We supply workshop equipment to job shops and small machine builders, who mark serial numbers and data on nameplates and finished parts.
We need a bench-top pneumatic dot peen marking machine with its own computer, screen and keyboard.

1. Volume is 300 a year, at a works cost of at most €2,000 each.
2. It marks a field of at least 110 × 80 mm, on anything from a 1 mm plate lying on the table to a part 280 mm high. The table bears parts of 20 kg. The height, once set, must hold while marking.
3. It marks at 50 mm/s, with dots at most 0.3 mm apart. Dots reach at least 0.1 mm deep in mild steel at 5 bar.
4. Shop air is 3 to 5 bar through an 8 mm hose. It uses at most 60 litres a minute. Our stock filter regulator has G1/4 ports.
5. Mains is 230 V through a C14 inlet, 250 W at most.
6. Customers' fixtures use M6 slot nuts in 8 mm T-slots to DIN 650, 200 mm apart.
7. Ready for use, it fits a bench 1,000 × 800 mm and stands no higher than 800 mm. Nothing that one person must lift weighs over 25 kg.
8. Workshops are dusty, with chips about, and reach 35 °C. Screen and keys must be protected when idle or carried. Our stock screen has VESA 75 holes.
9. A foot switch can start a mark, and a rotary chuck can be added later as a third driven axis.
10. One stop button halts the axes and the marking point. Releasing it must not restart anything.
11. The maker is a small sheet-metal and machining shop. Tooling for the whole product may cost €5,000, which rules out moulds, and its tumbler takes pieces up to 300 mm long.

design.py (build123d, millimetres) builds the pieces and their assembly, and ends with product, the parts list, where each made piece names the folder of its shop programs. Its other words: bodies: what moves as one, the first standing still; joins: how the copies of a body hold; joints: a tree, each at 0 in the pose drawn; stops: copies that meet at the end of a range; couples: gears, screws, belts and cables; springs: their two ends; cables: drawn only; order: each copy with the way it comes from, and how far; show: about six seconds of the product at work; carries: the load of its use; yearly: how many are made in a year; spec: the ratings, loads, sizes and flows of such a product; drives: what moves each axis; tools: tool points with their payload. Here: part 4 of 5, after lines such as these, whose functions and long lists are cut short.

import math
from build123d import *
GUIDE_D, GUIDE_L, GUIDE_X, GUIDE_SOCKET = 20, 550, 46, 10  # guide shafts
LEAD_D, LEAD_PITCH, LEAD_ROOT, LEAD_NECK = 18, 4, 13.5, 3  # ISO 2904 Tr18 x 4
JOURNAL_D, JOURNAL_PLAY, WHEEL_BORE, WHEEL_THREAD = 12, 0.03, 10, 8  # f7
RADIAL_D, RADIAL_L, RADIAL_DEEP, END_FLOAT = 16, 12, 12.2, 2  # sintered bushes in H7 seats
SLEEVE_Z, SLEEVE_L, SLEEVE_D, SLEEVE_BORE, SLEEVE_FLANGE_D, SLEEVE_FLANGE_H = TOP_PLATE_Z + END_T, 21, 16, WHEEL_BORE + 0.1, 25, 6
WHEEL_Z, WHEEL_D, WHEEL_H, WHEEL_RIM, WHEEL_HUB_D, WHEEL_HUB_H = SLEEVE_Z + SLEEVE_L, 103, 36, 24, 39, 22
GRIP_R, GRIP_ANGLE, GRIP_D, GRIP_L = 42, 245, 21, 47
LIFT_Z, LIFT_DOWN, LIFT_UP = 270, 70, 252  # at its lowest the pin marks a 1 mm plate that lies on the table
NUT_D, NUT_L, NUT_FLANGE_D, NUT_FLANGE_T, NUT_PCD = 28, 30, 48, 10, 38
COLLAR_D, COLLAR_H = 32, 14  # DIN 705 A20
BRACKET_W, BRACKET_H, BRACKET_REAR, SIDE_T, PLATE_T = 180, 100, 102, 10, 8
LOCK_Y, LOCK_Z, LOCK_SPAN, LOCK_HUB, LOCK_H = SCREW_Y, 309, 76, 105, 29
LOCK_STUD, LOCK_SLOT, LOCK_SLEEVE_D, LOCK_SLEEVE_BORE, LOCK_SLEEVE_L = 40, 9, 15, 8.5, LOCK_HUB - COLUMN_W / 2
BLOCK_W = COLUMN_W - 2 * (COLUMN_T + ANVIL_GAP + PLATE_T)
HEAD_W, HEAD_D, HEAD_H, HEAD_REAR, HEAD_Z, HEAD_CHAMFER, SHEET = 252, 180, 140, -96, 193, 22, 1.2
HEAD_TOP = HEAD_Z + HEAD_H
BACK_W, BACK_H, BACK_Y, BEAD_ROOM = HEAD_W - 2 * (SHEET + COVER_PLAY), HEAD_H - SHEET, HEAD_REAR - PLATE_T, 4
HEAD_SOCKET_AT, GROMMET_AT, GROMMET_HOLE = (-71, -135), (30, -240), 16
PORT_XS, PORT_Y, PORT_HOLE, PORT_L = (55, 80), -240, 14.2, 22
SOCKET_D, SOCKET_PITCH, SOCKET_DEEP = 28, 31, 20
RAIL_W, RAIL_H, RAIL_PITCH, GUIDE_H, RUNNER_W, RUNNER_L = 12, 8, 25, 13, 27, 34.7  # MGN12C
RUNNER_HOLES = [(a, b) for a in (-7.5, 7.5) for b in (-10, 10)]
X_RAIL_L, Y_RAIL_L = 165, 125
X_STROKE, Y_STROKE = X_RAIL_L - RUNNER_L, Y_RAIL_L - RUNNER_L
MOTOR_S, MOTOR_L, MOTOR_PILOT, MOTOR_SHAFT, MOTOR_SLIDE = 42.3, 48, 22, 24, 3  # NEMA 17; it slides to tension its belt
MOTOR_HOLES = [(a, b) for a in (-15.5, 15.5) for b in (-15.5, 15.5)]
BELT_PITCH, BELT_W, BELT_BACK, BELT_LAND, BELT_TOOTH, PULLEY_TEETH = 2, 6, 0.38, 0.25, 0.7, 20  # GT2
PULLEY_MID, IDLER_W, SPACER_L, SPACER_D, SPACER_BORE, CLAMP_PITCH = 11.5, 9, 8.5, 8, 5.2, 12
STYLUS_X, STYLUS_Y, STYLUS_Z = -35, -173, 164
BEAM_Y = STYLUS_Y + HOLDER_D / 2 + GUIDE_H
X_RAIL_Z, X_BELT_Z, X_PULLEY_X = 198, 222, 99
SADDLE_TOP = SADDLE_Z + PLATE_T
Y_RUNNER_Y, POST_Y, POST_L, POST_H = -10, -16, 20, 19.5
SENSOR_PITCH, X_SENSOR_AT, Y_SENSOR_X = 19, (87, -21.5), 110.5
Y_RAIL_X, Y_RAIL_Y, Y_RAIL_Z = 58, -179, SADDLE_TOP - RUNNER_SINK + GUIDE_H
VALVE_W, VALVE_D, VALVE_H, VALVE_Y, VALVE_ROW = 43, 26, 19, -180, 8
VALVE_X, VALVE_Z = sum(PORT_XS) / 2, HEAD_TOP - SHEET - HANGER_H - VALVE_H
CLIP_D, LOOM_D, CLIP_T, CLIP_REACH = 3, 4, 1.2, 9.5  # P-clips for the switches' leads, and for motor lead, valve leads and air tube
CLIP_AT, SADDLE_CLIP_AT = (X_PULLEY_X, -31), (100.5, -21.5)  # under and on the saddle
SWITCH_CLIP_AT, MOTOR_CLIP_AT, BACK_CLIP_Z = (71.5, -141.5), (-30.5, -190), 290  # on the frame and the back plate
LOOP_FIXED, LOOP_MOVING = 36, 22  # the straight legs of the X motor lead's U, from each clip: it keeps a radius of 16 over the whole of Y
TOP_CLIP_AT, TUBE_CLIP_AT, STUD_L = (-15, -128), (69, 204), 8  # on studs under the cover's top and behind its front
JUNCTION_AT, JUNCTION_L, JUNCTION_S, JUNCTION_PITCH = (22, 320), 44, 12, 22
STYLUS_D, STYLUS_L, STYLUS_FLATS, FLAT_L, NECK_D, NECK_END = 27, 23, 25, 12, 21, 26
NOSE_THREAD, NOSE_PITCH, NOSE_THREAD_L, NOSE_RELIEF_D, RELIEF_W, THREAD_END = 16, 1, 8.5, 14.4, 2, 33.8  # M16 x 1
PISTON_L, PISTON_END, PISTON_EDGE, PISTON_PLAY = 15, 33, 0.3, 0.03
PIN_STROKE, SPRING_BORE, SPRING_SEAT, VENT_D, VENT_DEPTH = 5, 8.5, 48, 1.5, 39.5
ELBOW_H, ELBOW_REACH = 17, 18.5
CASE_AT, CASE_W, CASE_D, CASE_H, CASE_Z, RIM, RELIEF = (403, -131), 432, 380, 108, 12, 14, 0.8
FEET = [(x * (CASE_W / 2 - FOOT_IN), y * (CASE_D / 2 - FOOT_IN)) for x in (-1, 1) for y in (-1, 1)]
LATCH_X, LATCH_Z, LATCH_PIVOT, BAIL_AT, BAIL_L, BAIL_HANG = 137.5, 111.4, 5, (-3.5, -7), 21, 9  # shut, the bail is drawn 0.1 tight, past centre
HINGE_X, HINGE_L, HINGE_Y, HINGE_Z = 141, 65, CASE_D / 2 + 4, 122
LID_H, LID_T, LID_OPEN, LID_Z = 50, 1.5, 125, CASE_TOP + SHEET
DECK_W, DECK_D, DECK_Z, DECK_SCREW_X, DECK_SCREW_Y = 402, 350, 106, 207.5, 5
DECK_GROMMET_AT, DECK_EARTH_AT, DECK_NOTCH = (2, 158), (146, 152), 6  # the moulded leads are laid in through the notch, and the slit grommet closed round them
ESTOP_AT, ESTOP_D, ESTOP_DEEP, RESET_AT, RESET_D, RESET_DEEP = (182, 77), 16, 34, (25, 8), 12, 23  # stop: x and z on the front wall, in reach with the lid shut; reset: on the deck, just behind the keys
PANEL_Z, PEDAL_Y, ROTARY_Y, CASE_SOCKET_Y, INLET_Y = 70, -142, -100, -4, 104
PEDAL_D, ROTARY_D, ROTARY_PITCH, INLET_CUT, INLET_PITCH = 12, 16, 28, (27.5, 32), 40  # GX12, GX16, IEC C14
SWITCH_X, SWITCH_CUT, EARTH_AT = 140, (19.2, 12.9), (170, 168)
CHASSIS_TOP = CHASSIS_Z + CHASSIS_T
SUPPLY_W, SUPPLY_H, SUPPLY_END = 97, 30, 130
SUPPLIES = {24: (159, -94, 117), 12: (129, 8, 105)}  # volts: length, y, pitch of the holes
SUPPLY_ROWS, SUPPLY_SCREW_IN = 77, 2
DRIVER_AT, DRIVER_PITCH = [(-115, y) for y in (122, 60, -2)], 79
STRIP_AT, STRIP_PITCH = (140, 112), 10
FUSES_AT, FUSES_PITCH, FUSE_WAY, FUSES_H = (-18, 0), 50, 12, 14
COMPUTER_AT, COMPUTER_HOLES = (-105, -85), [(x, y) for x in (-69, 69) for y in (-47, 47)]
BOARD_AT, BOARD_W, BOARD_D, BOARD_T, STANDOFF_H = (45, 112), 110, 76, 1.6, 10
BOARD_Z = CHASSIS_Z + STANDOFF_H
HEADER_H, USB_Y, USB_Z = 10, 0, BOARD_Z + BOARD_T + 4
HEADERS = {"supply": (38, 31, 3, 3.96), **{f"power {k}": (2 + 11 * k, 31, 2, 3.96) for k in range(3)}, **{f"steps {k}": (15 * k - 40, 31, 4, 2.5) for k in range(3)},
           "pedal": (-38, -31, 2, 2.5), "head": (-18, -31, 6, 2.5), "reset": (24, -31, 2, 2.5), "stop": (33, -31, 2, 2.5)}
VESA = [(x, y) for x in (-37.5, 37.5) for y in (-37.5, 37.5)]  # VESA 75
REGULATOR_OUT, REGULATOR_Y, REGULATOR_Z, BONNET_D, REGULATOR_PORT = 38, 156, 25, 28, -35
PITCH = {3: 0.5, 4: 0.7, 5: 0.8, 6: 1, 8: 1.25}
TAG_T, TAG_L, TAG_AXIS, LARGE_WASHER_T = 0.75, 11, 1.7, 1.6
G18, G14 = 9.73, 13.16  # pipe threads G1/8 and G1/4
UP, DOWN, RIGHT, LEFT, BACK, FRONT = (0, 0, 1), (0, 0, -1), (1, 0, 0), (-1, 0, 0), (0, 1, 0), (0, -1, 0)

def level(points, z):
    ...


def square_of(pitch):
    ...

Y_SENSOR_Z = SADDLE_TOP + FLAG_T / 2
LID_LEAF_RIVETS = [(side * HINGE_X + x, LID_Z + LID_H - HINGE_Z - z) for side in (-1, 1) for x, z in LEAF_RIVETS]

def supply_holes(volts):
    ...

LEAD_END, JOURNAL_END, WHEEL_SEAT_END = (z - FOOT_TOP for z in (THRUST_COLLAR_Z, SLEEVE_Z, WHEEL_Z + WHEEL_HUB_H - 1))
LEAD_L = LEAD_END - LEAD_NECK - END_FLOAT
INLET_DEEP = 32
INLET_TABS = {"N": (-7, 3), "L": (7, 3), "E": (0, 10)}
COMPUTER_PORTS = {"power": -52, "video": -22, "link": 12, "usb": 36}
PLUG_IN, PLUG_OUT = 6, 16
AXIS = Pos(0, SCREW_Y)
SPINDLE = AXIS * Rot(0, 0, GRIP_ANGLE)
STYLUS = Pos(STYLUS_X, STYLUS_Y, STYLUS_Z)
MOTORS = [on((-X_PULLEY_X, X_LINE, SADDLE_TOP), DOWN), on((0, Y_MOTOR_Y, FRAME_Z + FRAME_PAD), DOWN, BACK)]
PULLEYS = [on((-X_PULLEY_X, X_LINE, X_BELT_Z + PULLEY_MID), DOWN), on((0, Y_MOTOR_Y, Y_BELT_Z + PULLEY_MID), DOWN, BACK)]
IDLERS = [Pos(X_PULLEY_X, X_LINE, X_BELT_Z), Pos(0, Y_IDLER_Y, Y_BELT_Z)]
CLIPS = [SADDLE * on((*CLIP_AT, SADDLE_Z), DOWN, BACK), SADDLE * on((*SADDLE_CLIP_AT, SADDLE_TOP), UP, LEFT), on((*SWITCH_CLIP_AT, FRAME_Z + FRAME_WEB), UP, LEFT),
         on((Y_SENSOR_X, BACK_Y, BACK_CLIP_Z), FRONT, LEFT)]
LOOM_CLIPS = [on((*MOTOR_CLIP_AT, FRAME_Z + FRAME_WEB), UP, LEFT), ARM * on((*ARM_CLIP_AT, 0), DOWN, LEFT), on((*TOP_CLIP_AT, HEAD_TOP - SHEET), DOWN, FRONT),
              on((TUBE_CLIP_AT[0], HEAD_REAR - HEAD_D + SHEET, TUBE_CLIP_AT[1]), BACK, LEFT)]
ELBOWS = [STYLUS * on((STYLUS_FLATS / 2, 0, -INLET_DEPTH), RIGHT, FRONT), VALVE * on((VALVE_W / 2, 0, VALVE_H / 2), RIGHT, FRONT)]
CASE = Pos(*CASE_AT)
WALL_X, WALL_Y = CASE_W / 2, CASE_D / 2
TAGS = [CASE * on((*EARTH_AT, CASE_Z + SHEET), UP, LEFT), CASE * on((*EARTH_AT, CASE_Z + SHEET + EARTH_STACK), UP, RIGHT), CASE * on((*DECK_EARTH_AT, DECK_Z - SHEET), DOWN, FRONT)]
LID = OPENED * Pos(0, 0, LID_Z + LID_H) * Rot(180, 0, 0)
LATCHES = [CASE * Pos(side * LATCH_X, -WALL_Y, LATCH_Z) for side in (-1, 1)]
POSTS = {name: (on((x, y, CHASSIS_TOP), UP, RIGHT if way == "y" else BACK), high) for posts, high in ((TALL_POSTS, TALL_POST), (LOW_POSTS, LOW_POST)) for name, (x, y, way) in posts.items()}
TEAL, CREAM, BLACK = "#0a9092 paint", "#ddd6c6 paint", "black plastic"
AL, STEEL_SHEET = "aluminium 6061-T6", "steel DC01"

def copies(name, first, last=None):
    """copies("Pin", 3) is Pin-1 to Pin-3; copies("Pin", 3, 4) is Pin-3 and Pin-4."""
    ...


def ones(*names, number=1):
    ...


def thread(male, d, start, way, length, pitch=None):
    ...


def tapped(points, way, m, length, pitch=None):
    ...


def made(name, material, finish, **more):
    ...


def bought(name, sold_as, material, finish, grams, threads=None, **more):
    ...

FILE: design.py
def standard(size, *names, **more):
    return {name: {"bought": size, **more} for name in names}


def spot(place, *point):
    return list((place * Pos(*point)).position)


LEAD_SET = "trapezoidal lead screw Tr18 x 4 with bronze flange nut, ends machined"
THRUST_SET = "axial ball bearing 51101, 12 x 26 x 9, 10.4 kN"
WHEEL_SET = "bakelite handwheel 100 with revolving grip, bore 10 with keyway"
MOTOR_SET = "NEMA stepper motor 17, 42 x 48, D shaft 5, 2 A, 0.55 N m"
IDLER_SET = "toothed idler GT2, 20 teeth, with ball bearings, bore 5"
X_GUIDE, Y_GUIDE = (f"profile rail and carriage miniature 12, standard, {length} long, 2.84 kN" for length in (X_RAIL_L, Y_RAIL_L))
ELBOW_SET = "push-in elbow M5, 4 mm tube, long, 10 bar"
VALVE_SET = "fast pneumatic solenoid valve 3/2, G1/8 and M5, 24 V DC 5.4 W, closed at rest"
HINGE_SET = "butt hinge 65 x 44 x 2, steel, one leaf to weld on and one with five 3.5 holes"
LATCH_SET = "weld-on toggle latch 42 x 24, wire bail, steel, 300 N"
MONITOR_SET = "monitor 12.1 inch, VGA, 12 V 12 W, VESA 75"
KEYBOARD_SET = "compact wireless keyboard"
REGULATOR_SET = "air filter regulator AW2000, G1/4, 0.5 to 8.5 bar, with drain"
GAUGE_SET = "regulator gauge 40, black case, 0 to 10 bar, G1/8 at the back"
INLET_SET, OUTLET_SET = (f"push-in stud G1/4 for {tube} mm tube, 10 bar" for tube in (8, 6))
RUNNER_THREADS = tapped(level(RUNNER_HOLES, GUIDE_H), DOWN, 3, 3.8)
BUFFER_SET = "rubber sleeve 3.5 x 8 x 12, 70 Shore A"
LEAF_RIVET_SET, HOOK_RIVET_SET = (f"aluminium blind rivet, 3.2 dia x {length}, dome head" for length in (8, 6))
JUNCTION_SET = "latching plug and screw-down receptacle, 12 poles, 5 A, keyed"

PIECES = {
    **made("Table left", "aluminium 6063-T6", "aluminium"), **made("Table right", "aluminium 6063-T6", "aluminium"),
    **made("Cross bar", "mild steel S235", "zinc steel"), **made("Column foot", AL, "aluminium"), **made("Top plate", AL, "aluminium"),
    **made("Guide shaft", "hardened shaft steel", "ground steel"), **made("Thrust sleeve", "free-cutting steel 11SMnPb30", "blackened steel"),
    **made("Column shell", STEEL_SHEET, CREAM), **made("Column cap", STEEL_SHEET, CREAM), **made("Back strip", STEEL_SHEET, CREAM),
    **made("Rule", "aluminium 5052-H32", "aluminium"), **made("Lifting block", AL, "aluminium"), **made("Rear plate", AL, "aluminium"),
    **made("Side plate", AL, "aluminium"), **made("Lock plate", AL, "aluminium"), **made("Back plate", AL, "aluminium"),
    **made("Head cover", STEEL_SHEET, TEAL), **made("Cover top", STEEL_SHEET, TEAL), **made("Stage frame", "aluminium A356", "aluminium"),
    **made("Saddle", AL, "black anodised"), **made("Cross beam", AL, "black anodised"), **made("Carriage", AL, "aluminium"),
    **made("Belt post", AL, "aluminium"), **made("Idler spacer", "brass C360", "brass"), **made("Home flag", "stainless steel 304", "stainless steel"),
    **made("Clamp cap", "steel C45", "nickel"), **made("Piston", "bearing steel 100Cr6", "ground steel"), **made("Return spring", "spring steel", "spring steel"),
    **made("Stylus body", "steel C45", "nickel", threads=[thread(True, NOSE_THREAD, (0, 0, -NECK_END - RELIEF_W), DOWN, THREAD_END - NECK_END - RELIEF_W, NOSE_PITCH)]),
    **made("Stylus nose", "alloy steel 42CrMo4", "nickel", threads=tapped([(0, 0, -NECK_END)], DOWN, NOSE_THREAD, NOSE_THREAD_L, NOSE_PITCH)),
    **made("Case", STEEL_SHEET, TEAL), **made("Lid", "aluminium 5052-H32", TEAL), **made("Deck", STEEL_SHEET, TEAL), **made("Lid stop", STEEL_SHEET, TEAL),
    **made("Chassis", "aluminium 5052-H32", "aluminium"), **made("Mat", "foam", "black foam"), **made("Regulator bracket", STEEL_SHEET, "zinc steel"),
    **made("Stop tube", "aluminium 6063-T6", "aluminium"), **made("Lock anvil", "mild steel S235", "zinc steel"), **made("Valve hanger", STEEL_SHEET, TEAL),
    **made("Corner angle", STEEL_SHEET, TEAL), **made("Rim stiffener", "mild steel S235", TEAL), **made("Motion board", "FR4", "green plastic"),
    **made("Thrust collar", "free-cutting steel 11SMnPb30", "blackened steel"), **made("Lock sleeve", "free-cutting steel 11SMnPb30", "blackened steel"),
    **made("Lead arm", STEEL_SHEET, "zinc steel"), **made("Lid stiffener", "aluminium 6063-T6", TEAL),

    **standard("ISO4762 M3x8", "X motor screw", "Switch screw", "Saddle screw", "Carriage screw", "Unit screw", "Junction screw"), **standard("ISO4762 M3x6", "Socket screw", finish="stainless steel"),
    **standard("ISO4762 M3x10", "Y rail screw", "X rail screw"), **standard("ISO4762 M3x12", "Y motor screw", "Post screw"),
    **standard("ISO4762 M3x14", "X clamp screw", "Y clamp screw"), **standard("ISO4762 M3x25", "Cap screw", "Valve screw", finish="stainless steel"),
    **standard("ISO4762 M4x40", "Beam screw"), **standard("ISO4762 M5x20", "Nut screw", "Bracket screw"), **standard("ISO4762 M5x25", "Idler screw"),
    **standard("ISO4762 M6x20", "Tongue screw", "Frame bolt"), **standard("ISO4762 M6x30", "Handle screw", finish="stainless steel"),
    **standard("ISO4762 M8x20", "Foot bolt", "Shaft screw"), **standard("ISO7380 M3x4", "Supply screw"),
    **standard("ISO7380 M3x6", "Flag screw", "Arm screw", "Chassis screw", "Board screw", "Wire post screw", "Deck screw", "Strap screw", finish="stainless steel"),
    **standard("ISO7380 M3x8", "Panel screw", finish="stainless steel"), **standard("ISO7380 M4x25", "Fan screw"),
    **standard("ISO7380 M4x8", "Shell screw", "Cover screw", "Monitor screw", "Regulator screw", "Clip screw"), **standard("ISO7380 M4x8", "Deck earth screw", finish="stainless steel"),
    **standard("ISO10642 M4x12", "Bar screw"), **standard("ISO10642 M4x16", "Anvil screw"), **standard("ISO10642 M5x20", "Back plate screw"),
    **standard("ISO4026 M3x5", "Pulley screw"), **standard("ISO4026 M6x6", "Collar screw"),
    **standard("ISO2338 4x16", "Dowel", "Foot dowel", "Tongue dowel", "Bracket dowel", "Beam dowel"), **standard("ISO2338 4x18", "Stop pin"),
    **standard("ISO4032 M3", "Panel nut"), **standard("ISO4032 M4", "Earth nut", "Fan nut", "Regulator screw nut", "Clip nut"), **standard("ISO7040 M6", "Handle nut"),
    **standard("ISO7040 M8", "Wheel nut"), **standard("ISO7089 M8", "Wheel washer"),
    **standard("CLINCH M3", "Rim nut", "Chassis nut", "Hanger nut", "Strap nut"), **standard("CLINCH M4", "Foot nut"), **standard("STUD M4x16", "Earth stud"),
    **standard("STANDOFF M3x8", "Floor standoff"), **standard("STANDOFF M3x10", "Standoff"),
    **standard("ORING 7x2", "Sealing ring", material="rubber NBR"),
    **standard("SWITCH rocker", "Mains switch"),

    **bought("Lead screw", LEAD_SET, "steel C45", "blackened steel", 915, [thread(True, LEAD_D, (0, 0, END_FLOAT), UP, LEAD_L, LEAD_PITCH), thread(True, WHEEL_THREAD, (0, 0, WHEEL_SEAT_END), UP, 14)]),
    **bought("Screw bush", "sintered bronze bush 12 x 16 x 12", "sintered bronze", "bronze", 7),
    **bought("Pin bush", "hardened drill bush DIN 179 A, 3.25 x 6 x 8, 62 HRC", "tool steel", "ground steel", 1.2),
    **bought("Lift nut", LEAD_SET, "bronze", "bronze", 220, tapped([(0, 0, -NUT_FLANGE_T)], UP, LEAD_D, NUT_FLANGE_T + NUT_L, LEAD_PITCH)),
    **bought("Thrust race", THRUST_SET, "bearing steel 100Cr6", "ground steel", 13.5),
    **bought("Thrust washer", THRUST_SET, "bearing steel 100Cr6", "ground steel", 8),
    **bought("Ball bush", "linear ball bush 20 x 32 x 80, long, 1400 N", "bearing steel", "ground steel", 180),
    **bought("Circlip", "shaft circlip DIN 471 32 x 1.5", "spring steel", "blackened steel", 3.5, flexible=True),
    **bought("Stop collar", "shaft collar DIN 705 A20", "steel", "zinc steel", 52, tapped([(0, -GUIDE_D / 2, COLLAR_H / 2)], FRONT, 6, 6)),
    **bought("Key", "parallel key DIN 6885 A 3 x 3 x 14", "steel C45", "bright steel", 0.9),
    **bought("Handwheel", WHEEL_SET, "bakelite", BLACK, 230, tapped([(GRIP_R, 0, WHEEL_H)], DOWN, 6, 14)),
    **bought("Grip", WHEEL_SET, "bakelite", BLACK, 30, [thread(True, 6, (0, 0, 0), DOWN, 11)]),

    **bought("Lock knob", "wing knob 76 with M8 x 40 stud", "PA6-GF30", BLACK, 38, [thread(True, 8, (0, 0, 0), DOWN, LOCK_STUD)]),
    **bought("Y rail", Y_GUIDE, "bearing steel", "ground steel", 81), **bought("Y runner", Y_GUIDE, "bearing steel", "ground steel", 34, RUNNER_THREADS),
    **bought("X rail", X_GUIDE, "bearing steel", "ground steel", 107), **bought("X runner", X_GUIDE, "bearing steel", "ground steel", 34, RUNNER_THREADS),
    **bought("Y buffer", BUFFER_SET, "rubber NBR", "black rubber", 0.6), **bought("X buffer", BUFFER_SET, "rubber NBR", "black rubber", 0.6),
    **bought("Motor flange", MOTOR_SET, "die-cast aluminium", "aluminium", 30, tapped(level(MOTOR_HOLES, 0), DOWN, 3, 5)),
    **bought("Motor stator", MOTOR_SET, "laminated steel", "black paint", 245, tapped(level(MOTOR_HOLES, -MOTOR_L), UP, 3, 6)),
    **bought("Motor rotor", MOTOR_SET, "steel", "ground steel", 95),
    **bought("Pulley", "timing pulley GT2, 20 teeth, 6 mm belt, bore 5", "aluminium 6061", "aluminium", 6, tapped([(2.5, 0, 3.5)], RIGHT, 3, 5.5)),
    **bought("Idler", IDLER_SET, "aluminium 6061", "aluminium", 3), **bought("Idler hub", IDLER_SET, "bearing steel", "ground steel", 2),
    **bought("X belt", "timing belt round-tooth 2 mm, 6 wide, endless, 436 long, 218 teeth", "rubber", "black rubber", 3.2, flexible=True),
    **bought("Y belt", "timing belt round-tooth 2 mm, 6 wide, endless, 296 long, 148 teeth", "rubber", "black rubber", 2.2, flexible=True),
    **bought("Belt clamp", "toothed clamp plate for GT2 belt, 6 wide", "aluminium 6061", "aluminium", 2.5, tapped([(0, side * CLAMP_PITCH / 2, 0) for side in (-1, 1)], DOWN, 3, 5)),
    **bought("Home switch", "slotted optical switch, 5 mm slot, 5 to 24 V, NPN, with plug", "PBT", BLACK, 3),
    **bought("Carbide pin", "carbide marking pin 3.2 h5 x 45, 92 HRA, 60 degree point", "tungsten carbide", "dark steel", 5),
    **bought("Elbow stud", ELBOW_SET, "brass", "brass", 2.5, [thread(True, 5, (0, 0, 0), DOWN, 4)]),
    **bought("Elbow body", ELBOW_SET, "PBT", BLACK, 3), **bought("Elbow collar", ELBOW_SET, "POM", "#3a3590 plastic", 0.2),
    **bought("Valve", VALVE_SET, "aluminium", "aluminium", 55, tapped([(x - VALVE_X, -VALVE_D / 2, VALVE_H / 2) for x in PORT_XS], BACK, G18, 8, 0.907) + tapped([(VALVE_W / 2, 0, VALVE_H / 2)], LEFT, 5, 5)),
    **bought("Valve coil", VALVE_SET, "PA6 over copper", BLACK, 55),
    **bought("Valve fitting", "all-metal push-in stud G1/8 for 6 mm tube, 10 bar", "brass", "nickel", 14, [thread(True, G18, (0, 0, 0), DOWN, 6, 0.907)]),
    **bought("Air port", "flush bulkhead push-in union M14 x 1, 6 mm tube, 10 bar", "brass", "nickel", 18, [thread(True, 14, (0, 0, 0), DOWN, 10, 1)]),
    **bought("Port nut", "panel nut M14 x 1", "brass", "nickel", 3, tapped([(0, 0, 0)], UP, 14, 4, 1)),
    **bought("Head socket", "round flange socket 28, 16 pins, 5 A", "zinc", "nickel", 38, tapped(level(square_of(SOCKET_PITCH), 0), DOWN, 3, 3)),
    **bought("Grommet", "rubber grommet for a 16 mm hole, 16 x 12", "rubber EPDM", "black rubber", 1),
    **bought("Slit grommet", "slit rubber grommet for a 16 mm hole, 16 x 12", "rubber EPDM", "black rubber", 1),
    **bought("Leaf rivet", LEAF_RIVET_SET, "aluminium AlMg3.5", "aluminium", 0.3, set=True), **bought("Hook rivet", HOOK_RIVET_SET, "aluminium AlMg3.5", "aluminium", 0.3, set=True),
    **bought("Tall wire post", "wire saddle 22 x 16 on a pillar, 50 high, M3 insert", "PA6 V0", "white plastic", 3.5, tapped([(0, 0, 0)], UP, 3, 6)),
    **bought("Low wire post", "wire saddle 22 x 16 on a pillar, 33 high, M3 insert", "PA6 V0", "white plastic", 2.5, tapped([(0, 0, 0)], UP, 3, 6)),
    **bought("Foot", "rubber foot with stud 18 x 12, M4 x 8, 9 kg", "rubber NR", "black rubber", 5, [thread(True, 4, (0, 0, 0), DOWN, 8)]),
    **bought("Earth tag", "bare crimp ring terminal M4, 0.5-1.5 mm2", "copper", "tin", 0.6),
    **bought("Earth washer", "spring lock washer M4, DIN 127 B, 4.1 x 7.6 x 0.9", "steel", "zinc steel", 0.2),
    **bought("Supply washer", "spring lock washer M3, DIN 127 B, 3.1 x 6.2 x 0.8", "steel", "zinc steel", 0.1),
    **bought("Handle washer", "large washer ISO7093 M6, 18 x 1.6", "steel", "zinc steel", 2.8),
    **bought("Cable clip", "nylon P-clip 3 mm, 10 wide, M4, black", "PA6", BLACK, 0.5), **bought("Cable tie", "nylon cable tie, 3.6 wide, 180 N, closed round 11", "PA6", BLACK, 0.3),
    **bought("Loom clip", "nylon P-clip 4 mm, 10 wide, M4, black", "PA6", BLACK, 0.6),
    **bought("Weld stud", "threaded weld stud ISO 13918 PT, M4 x 8", "steel", "copper", 0.7, [thread(True, 4, (0, 0, 1), UP, STUD_L - 1)]),
    **bought("Junction", JUNCTION_SET, "PA6 V0", "white plastic", 8), **bought("Junction plug", JUNCTION_SET, "PA6 V0", "white plastic", 4),
    **bought("Case leaf", HINGE_SET, "steel", TEAL, 33), **bought("Lid leaf", HINGE_SET, "steel", TEAL, 25),
    **bought("Latch base", LATCH_SET, "steel", TEAL, 5), **bought("Latch lever", LATCH_SET, "steel", TEAL, 7), **bought("Latch bail", LATCH_SET, "steel", TEAL, 2),
    **bought("Latch hook", "catch plate for toggle latch, 12 wide, two 3.3 holes", "steel", TEAL, 2.5),
    **bought("Handle", "bridge handle, holes 120 apart, M6, 1000 N", "PA6-GF30", BLACK, 55),
    **bought("Pedal socket", "round panel socket GX12, 2 pins, 5 A", "zinc", "nickel", 6, [thread(True, PEDAL_D, (0, 0, 0), DOWN, 10, 1)]),
    **bought("Pedal socket nut", "panel nut M12 x 1", "brass", "nickel", 2, tapped([(0, 0, 0)], UP, PEDAL_D, 3, 1)),
    **bought("Rotary socket", "GX aviation connector, 16 mm flange socket, 4 pins, 125 V, 5 A", "zinc", "nickel", 12),
    **bought("Mains inlet", "IEC appliance inlet C14, 10 A, with fuse T4 A, screwed, 4.8 mm tabs", "PA6 V0", BLACK, 18),
    **bought("Stop button", "emergency stop button 16 mm, low 29 mm head, twist release, 1 NC, 5 A", "PA6", "red plastic", 22, [thread(True, ESTOP_D, (0, 0, 0), DOWN, 12, 1)]),
    **bought("Stop button nut", "panel nut M16 x 1", "PA6", BLACK, 1, tapped([(0, 0, 0)], UP, ESTOP_D, 4, 1)),
    **bought("Reset button", "flush momentary push button for a 12 mm hole, 1 NO, 2 A", "stainless steel", "stainless steel", 7, [thread(True, RESET_D, (0, 0, 0), DOWN, 18, 0.75)]),
    **bought("Reset button nut", "panel nut M12 x 0.75", "brass", "nickel", 1.5, tapped([(0, 0, 0)], UP, RESET_D, 2.5, 0.75)),
    **bought("Fan filter", "fan filter 60 x 60, washable mat, snap-off cover", "PP", BLACK, 9),
    **bought("Fuse block", "fuse block for 3 mini blade fuses, with minus bar, 32 V: 3 A, 2 A, 1 A", "PA6 V0", BLACK, 25),
    **bought("Fan", "axial fan 60 x 60 x 15, 12 V 1.5 W, 28 m3/h", "PBT", BLACK, 35),
    **bought("Motor supply", "enclosed power supply 24 V 150 W, 6.5 A, 159 x 97 x 30", "aluminium", "aluminium", 480, tapped(level(supply_holes(24), 0), UP, 3, SUPPLY_SCREW_IN)),
    **bought("Computer supply", "enclosed power supply 12 V 100 W, 8.5 A, 129 x 97 x 30", "aluminium", "aluminium", 340, tapped(level(supply_holes(12), 0), UP, 3, SUPPLY_SCREW_IN)),
    **bought("Stepper driver", "microstepping driver 20 to 40 V, 2.2 A, 16 microsteps, 86 x 55 x 20", "aluminium", "black paint", 115),
    **bought("Terminal strip", "screw-down mains terminal block, 3 poles, 2.5 mm2, 250 V 16 A", "PA6 V0", "white plastic", 8),
    **bought("Computer", "single-board computer 3.5 inch with solid-state disc and heat sink, 12 V 15 W", "FR4 and aluminium", "#1f5a3a plastic", 280),
    **bought("Keyboard base", KEYBOARD_SET, "ABS", "#0a8ca8 plastic", 130), **bought("Keyboard", KEYBOARD_SET, "ABS", "white plastic", 200),
    **bought("Mouse", "wireless optical mouse", "ABS", "white plastic", 65),
    **bought("Keyboard strap", "elastic strap 15 x 1.5, M3 eyelets 146 apart", "rubber", "black rubber", 5, flexible=True),
    **bought("Mouse strap", "elastic strap 15 x 1.5, M3 eyelets 118 apart", "rubber", "black rubber", 4, flexible=True),
    **bought("Monitor", MONITOR_SET, "ABS", BLACK, 700, tapped(level(VESA, 0), UP, 4, 9)), **bought("Screen", MONITOR_SET, "TFT panel in a steel frame", "#dde3f2 plastic", 500),
    **bought("Video plug", MONITOR_SET, "PVC", "white plastic", 15), **bought("Ferrite bead", "moulded ferrite bead 13 x 24", "ferrite", BLACK, 9),
    **bought("USB socket", "USB-A extension socket, moulded on a 4 mm cable", "PVC", BLACK, 8),
    **bought("Regulator body", REGULATOR_SET, "aluminium", "#b3aa8e paint", 130,
             [thread(False, G14, (0, side * 20.5, REGULATOR_PORT), (0, -side, 0), 9, 1.337) for side in (-1, 1)] + tapped([(20.5, 0, REGULATOR_PORT)], LEFT, G18, 8, 0.907)
             + tapped([(0, 0, -58)], UP, 34, 6, 1.5)),
    **bought("Regulator bonnet", REGULATOR_SET, "POM", BLACK, 45, [thread(True, BONNET_D, (0, 0, 0), UP, 12, 1)]),
    **bought("Regulator bowl", REGULATOR_SET, "PC", "clear", 14, [thread(True, 34, (0, 0, -58), UP, 6, 1.5)]), **bought("Filter element", REGULATOR_SET, "sintered PE", "white plastic", 3),
    **bought("Filter baffle", REGULATOR_SET, "POM", BLACK, 2), **bought("Bowl drain", REGULATOR_SET, "brass", "nickel", 8),
    **bought("Regulator ring nut", "panel nut M28 x 1", "POM", BLACK, 3, tapped([(0, 0, 0)], UP, BONNET_D, 6, 1)),
    **bought("Gauge", GAUGE_SET, "steel", "black paint", 55, [thread(True, G18, (0, 0, 0), DOWN, 7, 0.907)]), **bought("Gauge dial", GAUGE_SET, "aluminium", "white paint", 4),
    **bought("Inlet fitting", INLET_SET, "brass", "nickel", 20, [thread(True, G14, (0, 0, 0), DOWN, 6, 1.337)]), **bought("Inlet collar", INLET_SET, "POM", BLACK, 0.5),
    **bought("Outlet fitting", OUTLET_SET, "brass", "nickel", 18, [thread(True, G14, (0, 0, 0), DOWN, 6, 1.337)]), **bought("Outlet collar", OUTLET_SET, "POM", BLACK, 0.4),
}

ELBOW = ("Elbow stud", "Elbow body", "Elbow collar")
REGULATOR_PARTS = ones("Regulator body", "Regulator bonnet", "Regulator bowl", "Filter element", "Filter baffle", "Bowl drain")
# Each belt runs round its pulleys with its slide; it is listed, at rest, with the body that carries its motor
BODIES = {
    "base": ones("Table left", "Table right"),
    "handwheel": ones("Lead screw", "Thrust collar", "Thrust sleeve", "Key", "Handwheel", "Grip", "Wheel washer", "Wheel nut") + copies("Thrust washer", 2),
    "head": ones("Lifting block", "Lock anvil", "Valve hanger", "Lift nut", "Rear plate", "Side plate", "Lock plate", "Back plate", "Head cover", "Cover top", "Head socket", "Grommet", "Stage frame", "Y belt", "Valve", "Valve coil")
    + ones("Motor flange", "Motor stator", "Idler hub", "Idler spacer", "Idler screw", "Home switch", *ELBOW, number=2) + copies("Switch screw", 3, 4) + copies("Y rail screw", 10)
    + [c for name in ("Ball bush", "Anvil screw", "Hanger nut", "Air port", "Port nut", "Dowel", "Tongue dowel", "Y rail", "Valve screw", "Valve fitting", "Weld stud", "Junction screw") for c in copies(name, 2)]
    + [c for name in ("Circlip", "Nut screw", "Tongue screw", "Cover screw", "Socket screw", "Frame bolt", "Bracket dowel", "Y buffer", "Y motor screw") for c in copies(name, 4)]
    + copies("Bracket screw", 6) + copies("Back plate screw", 6) + copies("Stop pin", 3, 6)
    + ones("Junction", "Junction plug", "Loom clip") + copies("Cable clip", 3, 4) + copies("Loom clip", 3, 4) + copies("Clip screw", 3, 5) + copies("Clip nut", 2, 3),
    "lock knob": ones("Lock knob", "Lock sleeve"),
    "saddle": ones("Saddle", "Lead arm", "Clip nut", "Belt post", "Cross beam", "X rail", "X belt", "Motor flange", "Motor stator", "Idler hub", "Idler spacer", "Idler screw", "Home switch")
    + ones("Belt clamp", "Home flag", "Loom clip", number=2) + ["Clip screw-6"]
    + [c for name in ("Y runner", "Y clamp screw", "Switch screw", "Flag screw", "Post screw", "X buffer", "Stop pin", "Beam dowel", "Cable clip", "Clip screw", "Arm screw") for c in copies(name, 2)]
    + copies("X motor screw", 4) + copies("Beam screw", 4) + copies("Saddle screw", 8) + copies("X rail screw", 7),
    "carriage": ones("Carriage", "X runner", "Belt clamp", "Home flag", "Clamp cap", "Stylus body", "Stylus nose", "Pin bush", "Sealing ring", "Return spring", *ELBOW)
    + copies("X clamp screw", 2) + copies("Cap screw", 2) + copies("Carriage screw", 4),
    "pin": ones("Piston", "Carbide pin"),
    **{f"{axis} rotor": ones("Motor rotor", "Pulley", "Pulley screw", number=k) for k, axis in ((1, "x"), (2, "y"))},
    **{f"{axis} idler": [f"Idler-{k}"] for k, axis in ((1, "x"), (2, "y"))},
    "lid": ones("Lid", "Monitor", "Screen", "Video plug", "USB socket", "Regulator bracket", "Regulator ring nut", "Gauge", "Gauge dial") + REGULATOR_PARTS + copies("Monitor screw", 4)
    + [c for name in ("Lid leaf", "Latch hook", "Ferrite bead", "Regulator screw", "Regulator screw nut") for c in copies(name, 2)]
    + ones("Inlet fitting", "Inlet collar", "Outlet fitting", "Outlet collar", "Lid stiffener") + copies("Leaf rivet", len(LID_LEAF_RIVETS)) + copies("Hook rivet", 4),
    **{f"{side} {part}": [f"Latch {part}-{k}"] for k, side in ((1, "left"), (2, "right")) for part in ("lever", "bail")},
}

X_RANGE = [-X_STROKE / 2 - STYLUS_X, X_STROKE / 2 - STYLUS_X]
Y_RANGE = [Y_RAIL_Y - Y_RUNNER_Y - BEAM_Y + side * Y_STROKE / 2 for side in (-1, 1)]
DEGREES_A_MM = 360 / (PULLEY_TEETH * BELT_PITCH)
JOINTS = [
    {"name": "handwheel", "type": "hinge", "on": "base", "moves": "handwheel", "at": spot(AXIS, 0, 0, SLEEVE_Z), "axis": DOWN,
     "range": [-LIFT_DOWN * 360 / LEAD_PITCH, LIFT_UP * 360 / LEAD_PITCH], "after": {"lock": 360}},
    {"name": "lift", "type": "slide", "on": "base", "moves": "head", "at": spot(AXIS, 0, 0, LIFT_Z), "axis": UP, "range": [-LIFT_DOWN, LIFT_UP], "after": {"lock": 360},
     "holds_by": ["Lock sleeve-1", "Column shell-1"]},
    # A further quarter turn springs the wall on to the anvil; the knob's range is given from where its sleeve touches the wall
    {"name": "lock", "type": "screw", "on": "head", "moves": "lock knob", "at": [-(BLOCK_W + PLATE_T) / 2, LOCK_Y, LOCK_Z], "axis": LEFT, "pitch": PITCH[8], "range": [0, 360]},
    {"name": "y", "type": "slide", "on": "head", "moves": "saddle", "at": [0, BEAM_Y + Y_RUNNER_Y, SADDLE_TOP], "axis": BACK, "range": Y_RANGE},
    {"name": "x", "type": "slide", "on": "saddle", "moves": "carriage", "at": [STYLUS_X, BEAM_Y - GUIDE_H, X_RAIL_Z], "axis": RIGHT, "range": X_RANGE},
    {"name": "pin", "type": "slide", "on": "carriage", "moves": "pin", "at": spot(STYLUS, 0, 0, -PISTON_END), "axis": DOWN, "range": [0, PIN_STROKE]},
    *[{"name": f"{axis} {wheel}", "type": "hinge", "on": carrier, "moves": f"{axis} {wheel}", "at": spot(places[k], 0, 0, 0), "axis": UP}
      for k, (axis, carrier) in enumerate((("x", "saddle"), ("y", "head"))) for wheel, places in (("rotor", PULLEYS), ("idler", IDLERS))],
    # The lid has plain hinges and no stay: its weight holds it on its stops, 42 degrees past centre, and it is lowered by hand.
    {"name": "lid", "type": "hinge", "on": "base", "moves": "lid", "at": spot(CASE, 0, HINGE_Y, HINGE_Z), "axis": RIGHT, "range": [0, LID_OPEN], "holds_by": "hand"},
    *[joint for side, place in zip(("left", "right"), LATCHES) for joint in (
        {"name": f"{side} lever", "type": "hinge", "on": "base", "moves": f"{side} lever", "at": spot(place, 0, -LATCH_PIVOT, 0), "axis": LEFT, "range": [0, 90], "holds_by": "hand"},
        {"name": f"{side} bail", "type": "hinge", "on": f"{side} lever", "moves": f"{side} bail", "at": spot(place, 0, *BAIL_AT), "axis": LEFT, "slack": True})],
]

STOPS = [
    {"joint": "lift", "at": -LIFT_DOWN, "between": ["Ball bush-1", "Stop collar-1"]}, {"joint": "lift", "at": LIFT_UP, "between": ["Ball bush-1", "Stop collar-3"]},
    *[{"joint": axis.lower(), "at": at, "between": [f"{axis} runner-1", f"{axis} buffer-{k}"]} for axis, ends in (("X", X_RANGE), ("Y", Y_RANGE)) for k, at in enumerate(ends, 1)],
    {"joint": "pin", "at": 0, "between": ["Piston-1", "Sealing ring-1"]}, {"joint": "pin", "at": PIN_STROKE, "between": ["Piston-1", "Stylus nose-1"]},
    {"joint": "lid", "at": 0, "between": ["Lid-1", "Lid stop-1"]}, {"joint": "lid", "at": LID_OPEN, "between": ["Lid-1", "Deck-1"]},
]

COUPLES = [
    {"follows": "lift", "drive": "handwheel", "ratio": LEAD_PITCH / 360, "between": ["Lift nut-1", "Lead screw-1"]},
    *[couple for k, axis in ((1, "x"), (2, "y")) for couple in (
        {"follows": f"{axis} rotor", "drive": axis, "ratio": DEGREES_A_MM, "between": [f"Pulley-{k}", f"Belt clamp-{k}"], "belt": f"{axis.upper()} belt-1"},
        {"follows": f"{axis} idler", "drive": f"{axis} rotor", "ratio": 1, "between": [f"Idler-{k}", f"Pulley-{k}"], "belt": f"{axis.upper()} belt-1"})],
]

JOINS = [
    ["Column cap-1", "Column shell-1", "weld"], ["Cover top-1", "Head cover-1", "weld"],  # TIG corner seams, ground flush
    ["Valve hanger-1", "Cover top-1", "weld"], ["Rim stiffener-1", "Case-1", "weld"], ["Lid stiffener-1", "Lid-1", "weld"],  # TIG stitches
    ["Rule-1", "Column shell-1", "glue"], ["Mat-1", "Deck-1", "glue"],  # acrylic transfer tape
    ["Keyboard base-1", "Mat-1", "rests"], ["Mouse-1", "Deck-1", "rests"],
    ["Weld stud-1", "Cover top-1", "weld"], ["Weld stud-2", "Head cover-1", "weld"],
    ["Screw bush-1", "Column foot-1", "press"], ["Screw bush-2", "Top plate-1", "press"], ["Pin bush-1", "Stylus nose-1", "press"],
    ["Carbide pin-1", "Piston-1", "press"], ["Stylus body-1", "Clamp cap-1", "clamp"], ["Stylus body-1", "Carriage-1", "clamp"],
    # The next three lines are parts of bought units, which come swaged, clipped or screwed together
    *[[f"Elbow {part}-{k}", f"Elbow body-{k}", "press"] for k in (1, 2) for part in ("stud", "collar")],
    *[[f"{end} collar-1", f"{end} fitting-1", "press"] for end in ("Inlet", "Outlet")],
    ["Filter baffle-1", "Regulator body-1", "press"], ["Bowl drain-1", "Regulator bowl-1", "press"], ["Gauge dial-1", "Gauge-1", "press"],
    ["Grommet-1", "Cover top-1", "snap"], ["Slit grommet-1", "Deck-1", "snap"], ["Mains switch-1", "Case-1", "snap"],
    *[[c, "Stage frame-1", "press"] for c in copies("Dowel", 2) + copies("Stop pin", 3, 6)], *[[c, "Cross beam-1", "press"] for c in copies("Beam dowel", 2) + copies("Stop pin", 2)],
    *[[c, "Column foot-1", "press"] for c in copies("Foot dowel", 2)], *[[c, "Lifting block-1", "press"] for c in copies("Tongue dowel", 2)],
    *[[c, plate, "press"] for c, plate in zip(copies("Bracket dowel", 4), 2 * ones("Lock plate", "Side plate"))],
    *[[c, pin, "press"] for c, pin in zip(copies("X buffer", 2) + copies("Y buffer", 4), copies("Stop pin", 6))],
    *[[f"Circlip-{k + 1}", f"Ball bush-{k % 2 + 1}", "snap"] for k in range(4)],
    # Self-clinching nuts, standoffs and stud: the sheet flows into their undercut as they are pressed in.
    *[[f"Foot nut-{k}", f"Corner angle-{k}", "press"] for k in range(1, 5)], *[[c, "Valve hanger-1", "press"] for c in copies("Hanger nut", 2)],
    *[[c, "Case-1", "press"] for c in copies("Rim nut", 2) + copies("Floor standoff", 6) + ["Earth stud-1"]],
    *[[c, "Deck-1", "press"] for c in copies("Strap nut", 4)],
    *[[c, "Chassis-1", "press"] for c in copies("Standoff", 8) + copies("Chassis nut", 10)],
    *[[c, "Case-1", "weld"] for name in ("Lid stop", "Case leaf", "Latch base") for c in copies(name, 2)],  # TIG tacks, before the powder coat
    *[[c, "Case-1", "weld"] for c in copies("Corner angle", 4)],
]


def put(names, way=UP, travel=40, **more):
    return {"put": [names] if isinstance(names, str) else names, "from": way, "travel": travel, **more}


def first(*names):
    return {"put": list(names)}


def group(name, way, travel, *steps):
    return [{"group": name, "steps": list(steps)}, put(f"@{name}", way, travel)]


def way_in(place, *way):
    return list(Vector(spot(place, *way)) - place.position)


def motor_group(k):
    return group(f"motor {k}", UP, 50, first(*ones("Motor flange", "Motor stator", "Motor rotor", number=k)), put(f"Pulley-{k}", DOWN, 30), put(f"Pulley screw-{k}", (RIGHT, BACK)[k - 1], 15))


def idler_steps(k):
    """The belt already hangs on its pulley; the idler is laid in the loop's other end, and only then screwed on."""
    return [put(f"Idler spacer-{k}", DOWN), put(ones("Idler", "Idler hub", number=k), DOWN), put(f"Idler screw-{k}", DOWN)]


LID_UP, LID_ALONG, LID_DOWN = way_in(LID, *UP), way_in(LID, *BACK), way_in(LID, *DOWN)
# Screws, set screws and the stylus's nose go in with medium threadlocker, unless a lock nut or lock washer holds them; pipe threads take sealant.
# Each motor is drawn back in its slots with 30 N on a spring balance, and screwed tight: a straight driver reaches its four screws from below, past the beam.
ORDER = [
    first("Table left-1"), put("Table right-1", RIGHT), put(copies("Cross bar", 2), DOWN), put(copies("Bar screw", 8), DOWN),
    *group("column", UP, 40,
           first("Column foot-1"), put("Screw bush-1"), put(copies("Foot dowel", 2), DOWN), put(copies("Guide shaft", 2)), put(copies("Shaft screw", 2), DOWN),
           put(copies("Stop tube", 2), UP, 560), put(copies("Stop collar", 2), UP, 460), put(copies("Collar screw", 2), FRONT),
           *group("lift", UP, 570, first("Lifting block-1"), put(copies("Tongue dowel", 2), BACK), put(copies("Ball bush", 2), UP, 80), put(copies("Circlip", 2), DOWN), put(copies("Circlip", 3, 4)),
                  put(ones("Lead screw", "Lift nut"), DOWN, 440), put(copies("Nut screw", 4), DOWN), put("Lock anvil-1", LEFT), put(copies("Anvil screw", 2), LEFT)),
           put(copies("Stop collar", 3, 4)), put(copies("Collar screw", 3, 4), FRONT), put("Thrust collar-1", UP, 100), put(ones("Thrust race", "Thrust washer", number=2), UP, 100),
           *group("top", UP, 100, first("Top plate-1"), put("Screw bush-2", DOWN)),
           put(copies("Shaft screw", 3, 4)), put(ones("Thrust race", "Thrust washer"), UP, 80),
           *group("shell", UP, 660, first("Column shell-1"), put("Column cap-1")),
           put("Back strip-1", BACK), put(copies("Shell screw", 8), BACK), put("Rule-1", FRONT), put("Thrust sleeve-1", UP, 70),
           put("Key-1", way_in(SPINDLE, *RIGHT), 15), put(ones("Handwheel", "Grip"), UP, 50), put("Wheel washer-1"), put("Wheel nut-1")),
    put(copies("Foot bolt", 4), DOWN), put("Rear plate-1", BACK), put(copies("Tongue screw", 4), BACK),
    *group("head", FRONT, 220,
           first("Back plate-1"),
           *[step for k, plate in ((1, "Lock plate"), (2, "Side plate")) for step in group(plate.lower(), BACK, 40, first(f"{plate}-1"), put(f"Bracket dowel-{k}", FRONT), put(f"Bracket dowel-{k + 2}", BACK))],
           put(copies("Back plate screw", 6), FRONT), put(["Home switch-2", "Cable clip-4"], FRONT), put(ones("Junction", "Junction plug"), FRONT),
           put(copies("Switch screw", 3, 4) + copies("Junction screw", 2) + ["Clip screw-4"], FRONT),
           *group("stage", FRONT, 40,
                  first("Stage frame-1"), put(copies("Dowel", 2), BACK), put(copies("Y rail", 2), DOWN), put(copies("Y rail screw", 10), DOWN),
                  put(["Cable clip-3", "Loom clip-1"]), put(["Clip screw-3", "Clip screw-5"]), *motor_group(2), put(copies("Y motor screw", 4), DOWN),
                  *group("y belt", DOWN, 40, first("Belt post-1"), put("Y belt-1", UP), put("Belt clamp-2", UP), put(copies("Y clamp screw", 2), RIGHT)), *idler_steps(2),
                  put(copies("Y runner", 2), BACK, 70), put(copies("Stop pin", 3, 6), DOWN), put(copies("Y buffer", 4), DOWN),
                  *group("saddle", DOWN, 70, first("Saddle-1"), *motor_group(1), put(copies("X motor screw", 4), DOWN), {"put": ["X belt-1"], "in_place": "wound"}, *idler_steps(1),
                         put(["Home switch-1", "Cable clip-1"], DOWN), put(copies("Switch screw", 2) + ["Clip screw-1"], DOWN),
                         put(["Home flag-2", "Cable clip-2"]), put(copies("Flag screw", 2) + ["Clip screw-2"])),
                  put(copies("Saddle screw", 8) + copies("Post screw", 2), DOWN),
                  *group("arm", UP, 40, first("Lead arm-1"), put("Loom clip-2", DOWN), put("Clip screw-6"), put("Clip nut-1", DOWN)), put(copies("Arm screw", 2)),
                  *group("beam", DOWN, 70, first("Cross beam-1"), put(copies("Beam dowel", 2)), put("X rail-1", FRONT), put(copies("X rail screw", 7), FRONT), put("X runner-1", LEFT, 80),
                         put(copies("Stop pin", 2), FRONT), put(copies("X buffer", 2), FRONT)),
                  put(copies("Beam screw", 4), DOWN, 70),
                  {"put": ["Belt clamp-1"], "path": [[0, 1, 0], [-20, 0, 0]]},
                  put("Carriage-1", FRONT), put(copies("Carriage screw", 4), FRONT), put("Home flag-1", FRONT), put(copies("X clamp screw", 2), FRONT),
                  *group("stylus", DOWN, 40, first("Stylus body-1"), put("Sealing ring-1", DOWN),
                         *group("piston", DOWN, 40, first("Piston-1"), put("Carbide pin-1", DOWN, 20)),
                         put("Return spring-1", DOWN), *group("nose", DOWN, 50, first("Stylus nose-1"), put("Pin bush-1")), put(ones(*ELBOW), RIGHT, 15)),
                  put("Clamp cap-1", FRONT), put(copies("Cap screw", 2), FRONT)),
           put(copies("Frame bolt", 4), BACK),
           *group("cover", UP, 160, first("Cover top-1"), *group("hanger", DOWN, 40, first("Valve hanger-1"), put(copies("Hanger nut", 2))), put("Head cover-1", DOWN),
                  *[put(f"{part}-{k + more}", way) for k, way in ((1, DOWN), (2, BACK)) for part, more in (("Weld stud", 0), ("Loom clip", 2), ("Clip nut", 1))],
                  put("Head socket-1", DOWN), put(copies("Socket screw", 4)), put(copies("Air port", 2)), put(copies("Port nut", 2), DOWN), put("Grommet-1"),
                  *group("valve", DOWN, 140, first("Valve-1", "Valve coil-1"), put(copies("Valve fitting", 2), FRONT), put(ones(*ELBOW, number=2), RIGHT, 15)),
                  put(copies("Valve screw", 2), DOWN)),
           put(copies("Cover screw", 2), LEFT), put(copies("Cover screw", 3, 4), RIGHT)),
    put(copies("Bracket screw", 6), BACK), put("Lock sleeve-1", LEFT), put("Lock knob-1", LEFT, 50),
    *group("controller", RIGHT, 60,
           first("Case-1"), put(copies("Rim nut", 2), DOWN, 10), put(copies("Floor standoff", 6) + ["Earth stud-1"], DOWN),
           *[step for k, (x, y) in enumerate(FEET, 1) for step in (
               {"group": f"corner {k}", "steps": [first(f"Corner angle-{k}"), put(f"Foot nut-{k}")]},
               {"put": [f"@corner {k}"], "path": [[0, 0, 20], [-x / 10, -y / 10, 0], [0, 0, CASE_H]]})],
           {"put": ["Rim stiffener-1"], "path": [[0, -20, 0], [0, 0, 20]]},
           put(copies("Lid stop", 2), BACK), put([c for part in ("base", "lever", "bail") for c in copies(f"Latch {part}", 2)], FRONT),
           put(copies("Case leaf", 2) + copies("Lid leaf", 2), BACK),
           *group("lid", LID_ALONG, 40, first("Lid-1"), {"put": ["Lid stiffener-1"], "path": [way_in(LID, 0, 20, 0), way_in(LID, 0, 0, 20)]}), put(copies("Latch hook", 2), LID_ALONG),
           put(copies("Leaf rivet", len(LID_LEAF_RIVETS)), way_in(LID, *FRONT), 12), put(copies("Hook rivet", 4), LID_ALONG, 12),
           put(copies("Foot", 4), DOWN), put("Handle-1", FRONT), put(copies("Handle screw", 2), FRONT), put(copies("Handle washer", 2), BACK), put(copies("Handle nut", 2), BACK),
           *[put(f"Earth {part}-{k}") for k in (1, 2) for part in ("tag", "washer", "nut")],
           *group("chassis", UP, 130, first("Chassis-1"), put(copies("Standoff", 8) + copies("Chassis nut", 10), DOWN),
                  put(ones("Motor supply", "Computer supply")), put(copies("Supply washer", 8), DOWN), put(copies("Supply screw", 8), DOWN),
                  put(copies("Stepper driver", 3) + ones("Terminal strip", "Fuse block", "Computer", "Motion board")), put(copies("Unit screw", 10) + copies("Board screw", 8)),
                  put(copies("Tall wire post", 4) + copies("Low wire post", 5)), put(copies("Wire post screw", 9), DOWN)),
           put(copies("Chassis screw", 6)), put("Head socket-2", LEFT), put(copies("Socket screw", 5, 8), RIGHT),
           put(ones("Pedal socket", "Rotary socket", "Mains inlet"), RIGHT), put(copies("Panel screw", 4), RIGHT), put(copies("Panel nut", 4) + ["Pedal socket nut-1"], LEFT, 20),
           put("Stop button-1", FRONT), put("Stop button nut-1", BACK),
           put(["Mains switch-1", "Fan filter-1"], BACK), put("Fan-1", FRONT, 20), put(copies("Fan screw", 4), BACK), put(copies("Fan nut", 4), FRONT, 10),
           *group("deck", UP, 60, first("Deck-1"), put(copies("Strap nut", 4), DOWN), put(ones("Deck earth screw", "Slit grommet", "Mat")), *[put(f"Earth {part}-3", DOWN) for part in ("tag", "washer", "nut")],
                  put("Reset button-1"), put(ones("Reset button nut", "Cable tie"), DOWN)),
           put(copies("Deck screw", 2)),
           put(ones("Monitor", "Screen", "Video plug"), LID_UP, 60), put(copies("Monitor screw", 4), LID_DOWN),
           put(copies("Ferrite bead", 2), LID_UP), {"put": ["USB socket-1"], "path": [way_in(LID, 0, 15, 0), way_in(LID, 0, 0, 30)]},
           put("Regulator bracket-1", RIGHT), put(copies("Regulator screw", 2), RIGHT), put(copies("Regulator screw nut", 2), LEFT, 15),
           *group("regulator", way_in(LID, *FRONT), 60, first(*REGULATOR_PARTS), put(ones("Gauge", "Gauge dial"), RIGHT),
                  put(ones("Inlet fitting", "Inlet collar"), LID_UP), put(ones("Outlet fitting", "Outlet collar"), LID_DOWN)),
           put("Regulator ring nut-1", LID_ALONG, 50), put(ones("Keyboard base", "Keyboard")), put("Mouse-1"),
           put(ones("Keyboard strap", "Mouse strap")), put(copies("Strap screw", 4))),
]


def cable(d, finish, *runs, sweep=5):
    """Each run is a body and the corners of the way on it, rounded to sweep diameters where there is room. Between two runs the cable hangs free."""
    through = []
    for body, points in runs:
        corners = [Vector(p) for p in points]
        legs = [b - a for a, b in zip(corners, corners[1:])]
        stations = [(corners[0], legs[0])]
        for k, (before, after) in enumerate(zip(legs, legs[1:]), 1):
            room = min(before.length * (0.96 if k == 1 else 0.48), after.length * (0.96 if k == len(legs) - 1 else 0.48))
            back = min(room, sweep * d * math.tan(math.radians(before.get_angle(after) / 2)))
            stations += [(corners[k] - before.normalized() * back, before), (corners[k] + after.normalized() * back, after)]
        through += [[body, list(p), list(way.normalized())] for p, way in stations + [(corners[-1], legs[-1])]]
    return {"d": d, "finish": finish, "through": through}


def in_case(*points):
    return "base", [spot(CASE, *p) for p in points]


def in_lid(*points):
    return "lid", [spot(LID, *p) for p in points]


def arch(a, b, z, *between):
    """From one terminal up, across at height z or through the points between, and down to another."""
    return a, (*a[:2], z), *between, (*b[:2], z), b


def post(name, across, up, way=1):
    """Through a wire post's window, at a place in it."""
    place, high = POSTS[name]
    return [spot(place, across, way * along, high + up) for along in (-15, 15)]


def from_socket(x, y, z):
    """Down from a contact of the head's socket to height z."""
    return [(HEAD_SOCKET_AT[0] + x, HEAD_SOCKET_AT[1] + y, h) for h in (HEAD_TOP - SHEET - SOCKET_DEEP, z)]


def from_junction(x, up=0):
    """Out of the receptacle's face."""
    return [(JUNCTION_AT[0] + x, BACK_Y - JUNCTION_S - out, JUNCTION_AT[1] + up) for out in (0, 26)]


def clipped(place, d, *along):
    """Points on the way through a P-clip."""
    return [spot(place, 0, y, d / 2 + CLIP_T) for y in along]


def to_socket(y, up):
    """To a contact of the case's head socket."""
    return [(WALL_X - SHEET - SOCKET_DEEP - out, CASE_SOCKET_Y + y, PANEL_Z + up) for out in (35, 0)]


def supply_terminal(volts, name):
    return SUPPLY_END - 6, SUPPLIES[volts][1] + 9.5 * (["L", "N", "E", "-", "-2", "+", "+2"].index(name) - 3), CHASSIS_TOP + 18.5


def strip_terminal(name, side):
    return STRIP_AT[0] + 5 * side, STRIP_AT[1] + STRIP_PITCH * ("ENL".index(name) - 1), CHASSIS_TOP + 14


def header(name, x=0):
    return BOARD_AT[0] + HEADERS[name][0] + x, BOARD_AT[1] + HEADERS[name][1], BOARD_Z + BOARD_T + HEADER_H


def fuse_way(k, side=-1):
    return FUSES_AT[0] + 10 * side, FUSES_AT[1] + FUSE_WAY * k, CHASSIS_TOP + FUSES_H


def rising(start, *onward):
    """From a terminal up to the height of the next point."""
    return start, (*start[:2], onward[0][2]), *onward


def driver_terminal(k, x):
    return DRIVER_AT[k][0] + x, DRIVER_AT[k][1] + 22.5, CHASSIS_TOP + 16


def computer_port(name):
    return COMPUTER_AT[0] + COMPUTER_PORTS[name], COMPUTER_AT[1] + 42.5, BOARD_Z + 15


def inlet_tab(name, out=0):
    return WALL_X - INLET_DEEP - out, INLET_Y + INLET_TABS[name][0], PANEL_Z + INLET_TABS[name][1]


def switch_tab(side, out=0):
    return SWITCH_X + 3.5 * side, WALL_Y - 17.1 - out, PANEL_Z

def through_deck(x, y, *way):
    """The way from a terminal goes on under the deck's grommet, and out through it."""
    at = DECK_GROMMET_AT[0] + x, DECK_GROMMET_AT[1] + y
    return in_case(*rising(*way), (way[-1][0], 135, way[-1][2]), (*at, way[-1][2]), (*at, DECK_Z + 2))


RUBBER, GREY, RED = "black rubber", "grey plastic", "red plastic"
CORES = {"L": "brown plastic", "N": "blue plastic", "E": "#9bb520 plastic"}
MOUTHS = [spot(p, ELBOW_REACH, 0, ELBOW_H) for p in ELBOWS]
PLUGS = [spot(p, MOTOR_S / 2 + 4, 0, 5 - MOTOR_L) for p in MOTORS]
BARRELS = [spot(CASE.inverse() * p, TAG_L, 0, TAG_AXIS) for p in TAGS]
JUNCTION_Y, PLUG_END, JUNCTION_END = BACK_Y - JUNCTION_S / 2, JUNCTION_AT[0] - JUNCTION_L / 2 - PLUG_OUT, JUNCTION_AT[0] + JUNCTION_L / 2
FITTING_Y, VALVE_MID = VALVE_Y - VALVE_D / 2 - 19, VALVE_Z + VALVE_H / 2

# Supply rails
#   230 V, 1.3 A (3 A at 100 V): C14 inlet with T4 A fuse, rocker switch in the live core, terminal strip, both supplies; earth to the case's stud, the deck and both supplies.
#   24 V, 6.5 A from the motor supply to the motion board, with a slow 5 A fuse there. An 8 A relay feeds the three stepper drivers (2 A a phase, 1.2 A each from the rail,
#     each by a 10 A plug of its own) and the valve (0.23 A, switched by the board's MOSFET, with a flyback diode). The stop button breaks the relay's 17 mA coil, and so cuts axes and pin;
#     the relay stays off until the reset button is pressed. The processor reads the button and the rail, so that it sees a welded contact, and then holds the drivers disabled.
#   5 V, 0.1 A from the board's regulator: its processor, the drivers' step inputs, both home switches and the pedal.
#   12 V, 8.5 A from the computer supply by 1.5 mm2 to the fuse block: computer 1.3 A (3 A fuse), monitor 1 A (2 A), fan 0.13 A (1 A). USB links computer and motion board.
# The head's 16-pole socket carries 2 x 4 motor cores (0.5 mm2), 2 valve cores, 4 switch cores and the link's screen; the third driver feeds the rotary chuck's socket.
# In use an 8 mm hose feeds the regulator, and a 6 mm hose leads from its outlet to the head's left port.
# The cover carries socket and valve. It lifts 30 on its pigtail, and comes off once the junction's plug is pulled and the air tube is drawn from the stylus's elbow.
CABLES = [
    # air: inlet port to valve, the valve's exhaust to the second port, valve to stylus
    *[cable(6, "blue plastic", ("head", [(x, PORT_Y, HEAD_TOP - PORT_L), (x, PORT_Y, VALVE_MID), (x, FITTING_Y, VALVE_MID)])) for x in PORT_XS],
    cable(LOOM_D, RUBBER, ("head", [MOUTHS[1], (MOUTHS[1][0], -250, VALVE_MID), *clipped(LOOM_CLIPS[3], LOOM_D, VALVE_MID - TUBE_CLIP_AT[1], -14)]),
          ("carriage", [(38, -250, 139), (18, -242, 139), (4, -226, MOUTHS[0][2] - 2), (MOUTHS[0][0], -206, MOUTHS[0][2]), MOUTHS[0]]), sweep=12),
    # head: the socket's pigtail to the junction's plug, and to the valve; from the junction to X motor, Y motor, X and Y home switch
    *[cable(3, GREY, ("head", from_socket(3, 4 * k + 2, 301) + [(-46, -130 + 4 * k, 301), (-38, JUNCTION_Y, JUNCTION_AT[1] - 4 * k), (PLUG_END, JUNCTION_Y, JUNCTION_AT[1] - 4 * k)])) for k in (-1, 0, 1)],
    *[cable(1.8, finish, ("head", from_socket(6, side - 8, 304) + [(-46, -143 + side, 304), (-46, -143 + side, z), *((x, y + side, z) for x, y in ((-32, TOP_CLIP_AT[1]), (48, TOP_CLIP_AT[1]), (VALVE_X, -146))),
                                                                   (VALVE_X, -146 + side, VALVE_Z + VALVE_H)]))
      for finish, side in ((RED, -1), (BLACK, 1)) for z in [HEAD_TOP - SHEET - CLIP_T - LOOM_D / 2]],
    cable(LOOM_D, GREY, ("head", from_junction(-16) + [(MOTOR_CLIP_AT[0], -146, 308), *clipped(LOOM_CLIPS[0], LOOM_D, -20, LOOP_FIXED)]),
          ("saddle", clipped(LOOM_CLIPS[1], LOOM_D, -LOOP_MOVING, 20) + [PLUGS[0]])),
    cable(LOOM_D, GREY, ("head", from_junction(0) + [(0, -185, PLUGS[1][2]), PLUGS[1]])),
    cable(CLIP_D, GREY, ("head", [(JUNCTION_END, JUNCTION_Y, 317), (SWITCH_CLIP_AT[0], -112, 317), *clipped(CLIPS[2], CLIP_D, -25, 18), (80, -185, 274), (80, -215, 274)]),
          ("saddle", [*clipped(CLIPS[1], CLIP_D, 8, -17.5), (120, -146, 246), *clipped(CLIPS[0], CLIP_D, 21, X_SENSOR_AT[0] + 3.5 - CLIP_AT[0])])),
    cable(CLIP_D, GREY, ("head", [(JUNCTION_END, JUNCTION_Y, 323), *clipped(CLIPS[3], CLIP_D, -33, 15), (Y_SENSOR_X, BACK_Y - 1.6, Y_SENSOR_Z + 12.7)])),
    # mains, 0.75 mm2
    cable(2.4, CORES["L"], in_case(inlet_tab("L"), inlet_tab("L", 24), switch_tab(1, 26), switch_tab(1))),
    cable(2.4, CORES["L"], in_case(switch_tab(-1), switch_tab(-1, 20), (*strip_terminal("L", 1)[:2], 62), strip_terminal("L", 1))),
    cable(2.4, CORES["N"], in_case(inlet_tab("N"), inlet_tab("N", 22), (*strip_terminal("N", 1)[:2], PANEL_Z), strip_terminal("N", 1))),
    cable(2.4, CORES["E"], in_case(inlet_tab("E"), inlet_tab("E", 56), (124, EARTH_AT[1], 50), (124, *BARRELS[0][1:]), BARRELS[0])),
    cable(2.4, CORES["E"], in_case(BARRELS[1], (198, *BARRELS[1][1:]), (198, EARTH_AT[1], 44), (188, 90, 42), (*strip_terminal("E", 1)[:2], 56), strip_terminal("E", 1))),
    cable(2.4, CORES["E"], in_case(BARRELS[2], (DECK_EARTH_AT[0], 115, BARRELS[2][2]), (*strip_terminal("E", -1)[:2], 80), strip_terminal("E", -1))),
    *[cable(2.4, CORES[core], in_case(*rising(strip_terminal(core, -1), *(p for name in names for p in post(name, 3 - 3 * k, up, -1))), *((x, supply_terminal(volts, core)[1], z) for x in (155 - 3 * k, SUPPLY_END - 6)),
                                      supply_terminal(volts, core)))
      for volts, names, up, z in ((24, ("mains", "motor mains"), -3, 51.5), (12, ("mains",), 1, 55.5)) for k, core in enumerate(CORES)],
    # 24 V, 1 mm2: to the board, and from it to each driver; stop button, and reset button with slack for the deck to be lifted
    *[cable(2.6, finish, in_case(*arch(supply_terminal(24, core), header("supply", 2 * x), 56, (108 + x, -45, 56), *post("feed", x, 1.5)))) for core, finish, x in (("+", RED, 2), ("-", BLACK, -2))],
    *[cable(4, RED, in_case(*arch(header(f"power {k}"), driver_terminal(k, 7), 72, *post("drivers", 6 - 6 * k, 0.5)))) for k in range(3)],
    cable(2.5, GREY, in_case(*rising(header("stop"), (76, 45, 88)), *post("front", -8, 5.5, -1), (ESTOP_AT[0], -125, ESTOP_AT[1]), (ESTOP_AT[0], ESTOP_DEEP - WALL_Y, ESTOP_AT[1]))),
    cable(2.5, GREY, in_case(*rising(header("reset"), (40, 45, 88)), (RESET_AT[0], 30, 74), (*RESET_AT, 74), (*RESET_AT, DECK_Z - RESET_DEEP))),
    # step signals, motor phases, valve and switches, pedal, USB link
    *[cable(3.5, GREY, in_case(*arch(header(f"steps {k}"), driver_terminal(k, -19), 67, *post("drivers", 6 - 6 * k, -4.5)))) for k in range(3)],
    *[cable(4, GREY, in_case(*rising(driver_terminal(k, 24), *post("motors", 6 - 6 * k, 5, -1)), *post("sockets", 6 - 6 * k, 5, -1), *onward))
      for k, onward in enumerate((to_socket(5, 4), to_socket(-5, 4), [*post("front", -5, 0, -1), (170, ROTARY_Y, PANEL_Z), (WALL_X - 10, ROTARY_Y, PANEL_Z)]))],
    cable(4.5, GREY, in_case(*rising(header("head"), *post("sockets", 4, -4, -1)), *to_socket(0, -5))),
    cable(3, GREY, in_case(*rising(header("pedal"), *post("sockets", -5, -4, -1)), *post("front", -7, -5, -1), (168, PEDAL_Y, PANEL_Z), (WALL_X - 10, PEDAL_Y, PANEL_Z))),
    cable(3.5, BLACK, in_case(*rising(computer_port("link"), *post("computer", 0, 3)), (-35, 45, 41), (-35, BOARD_AT[1] + USB_Y, USB_Z), (BOARD_AT[0] - BOARD_W / 2 + 1, BOARD_AT[1] + USB_Y, USB_Z))),
    # 12 V: to the fuse block, and from it in two cores to computer and fan
    *[cable(3, finish, in_case(*arch(supply_terminal(12, core), fuse_way(k, 1), 61))) for core, finish, k in (("+2", RED, 1), ("-2", BLACK, 0))],
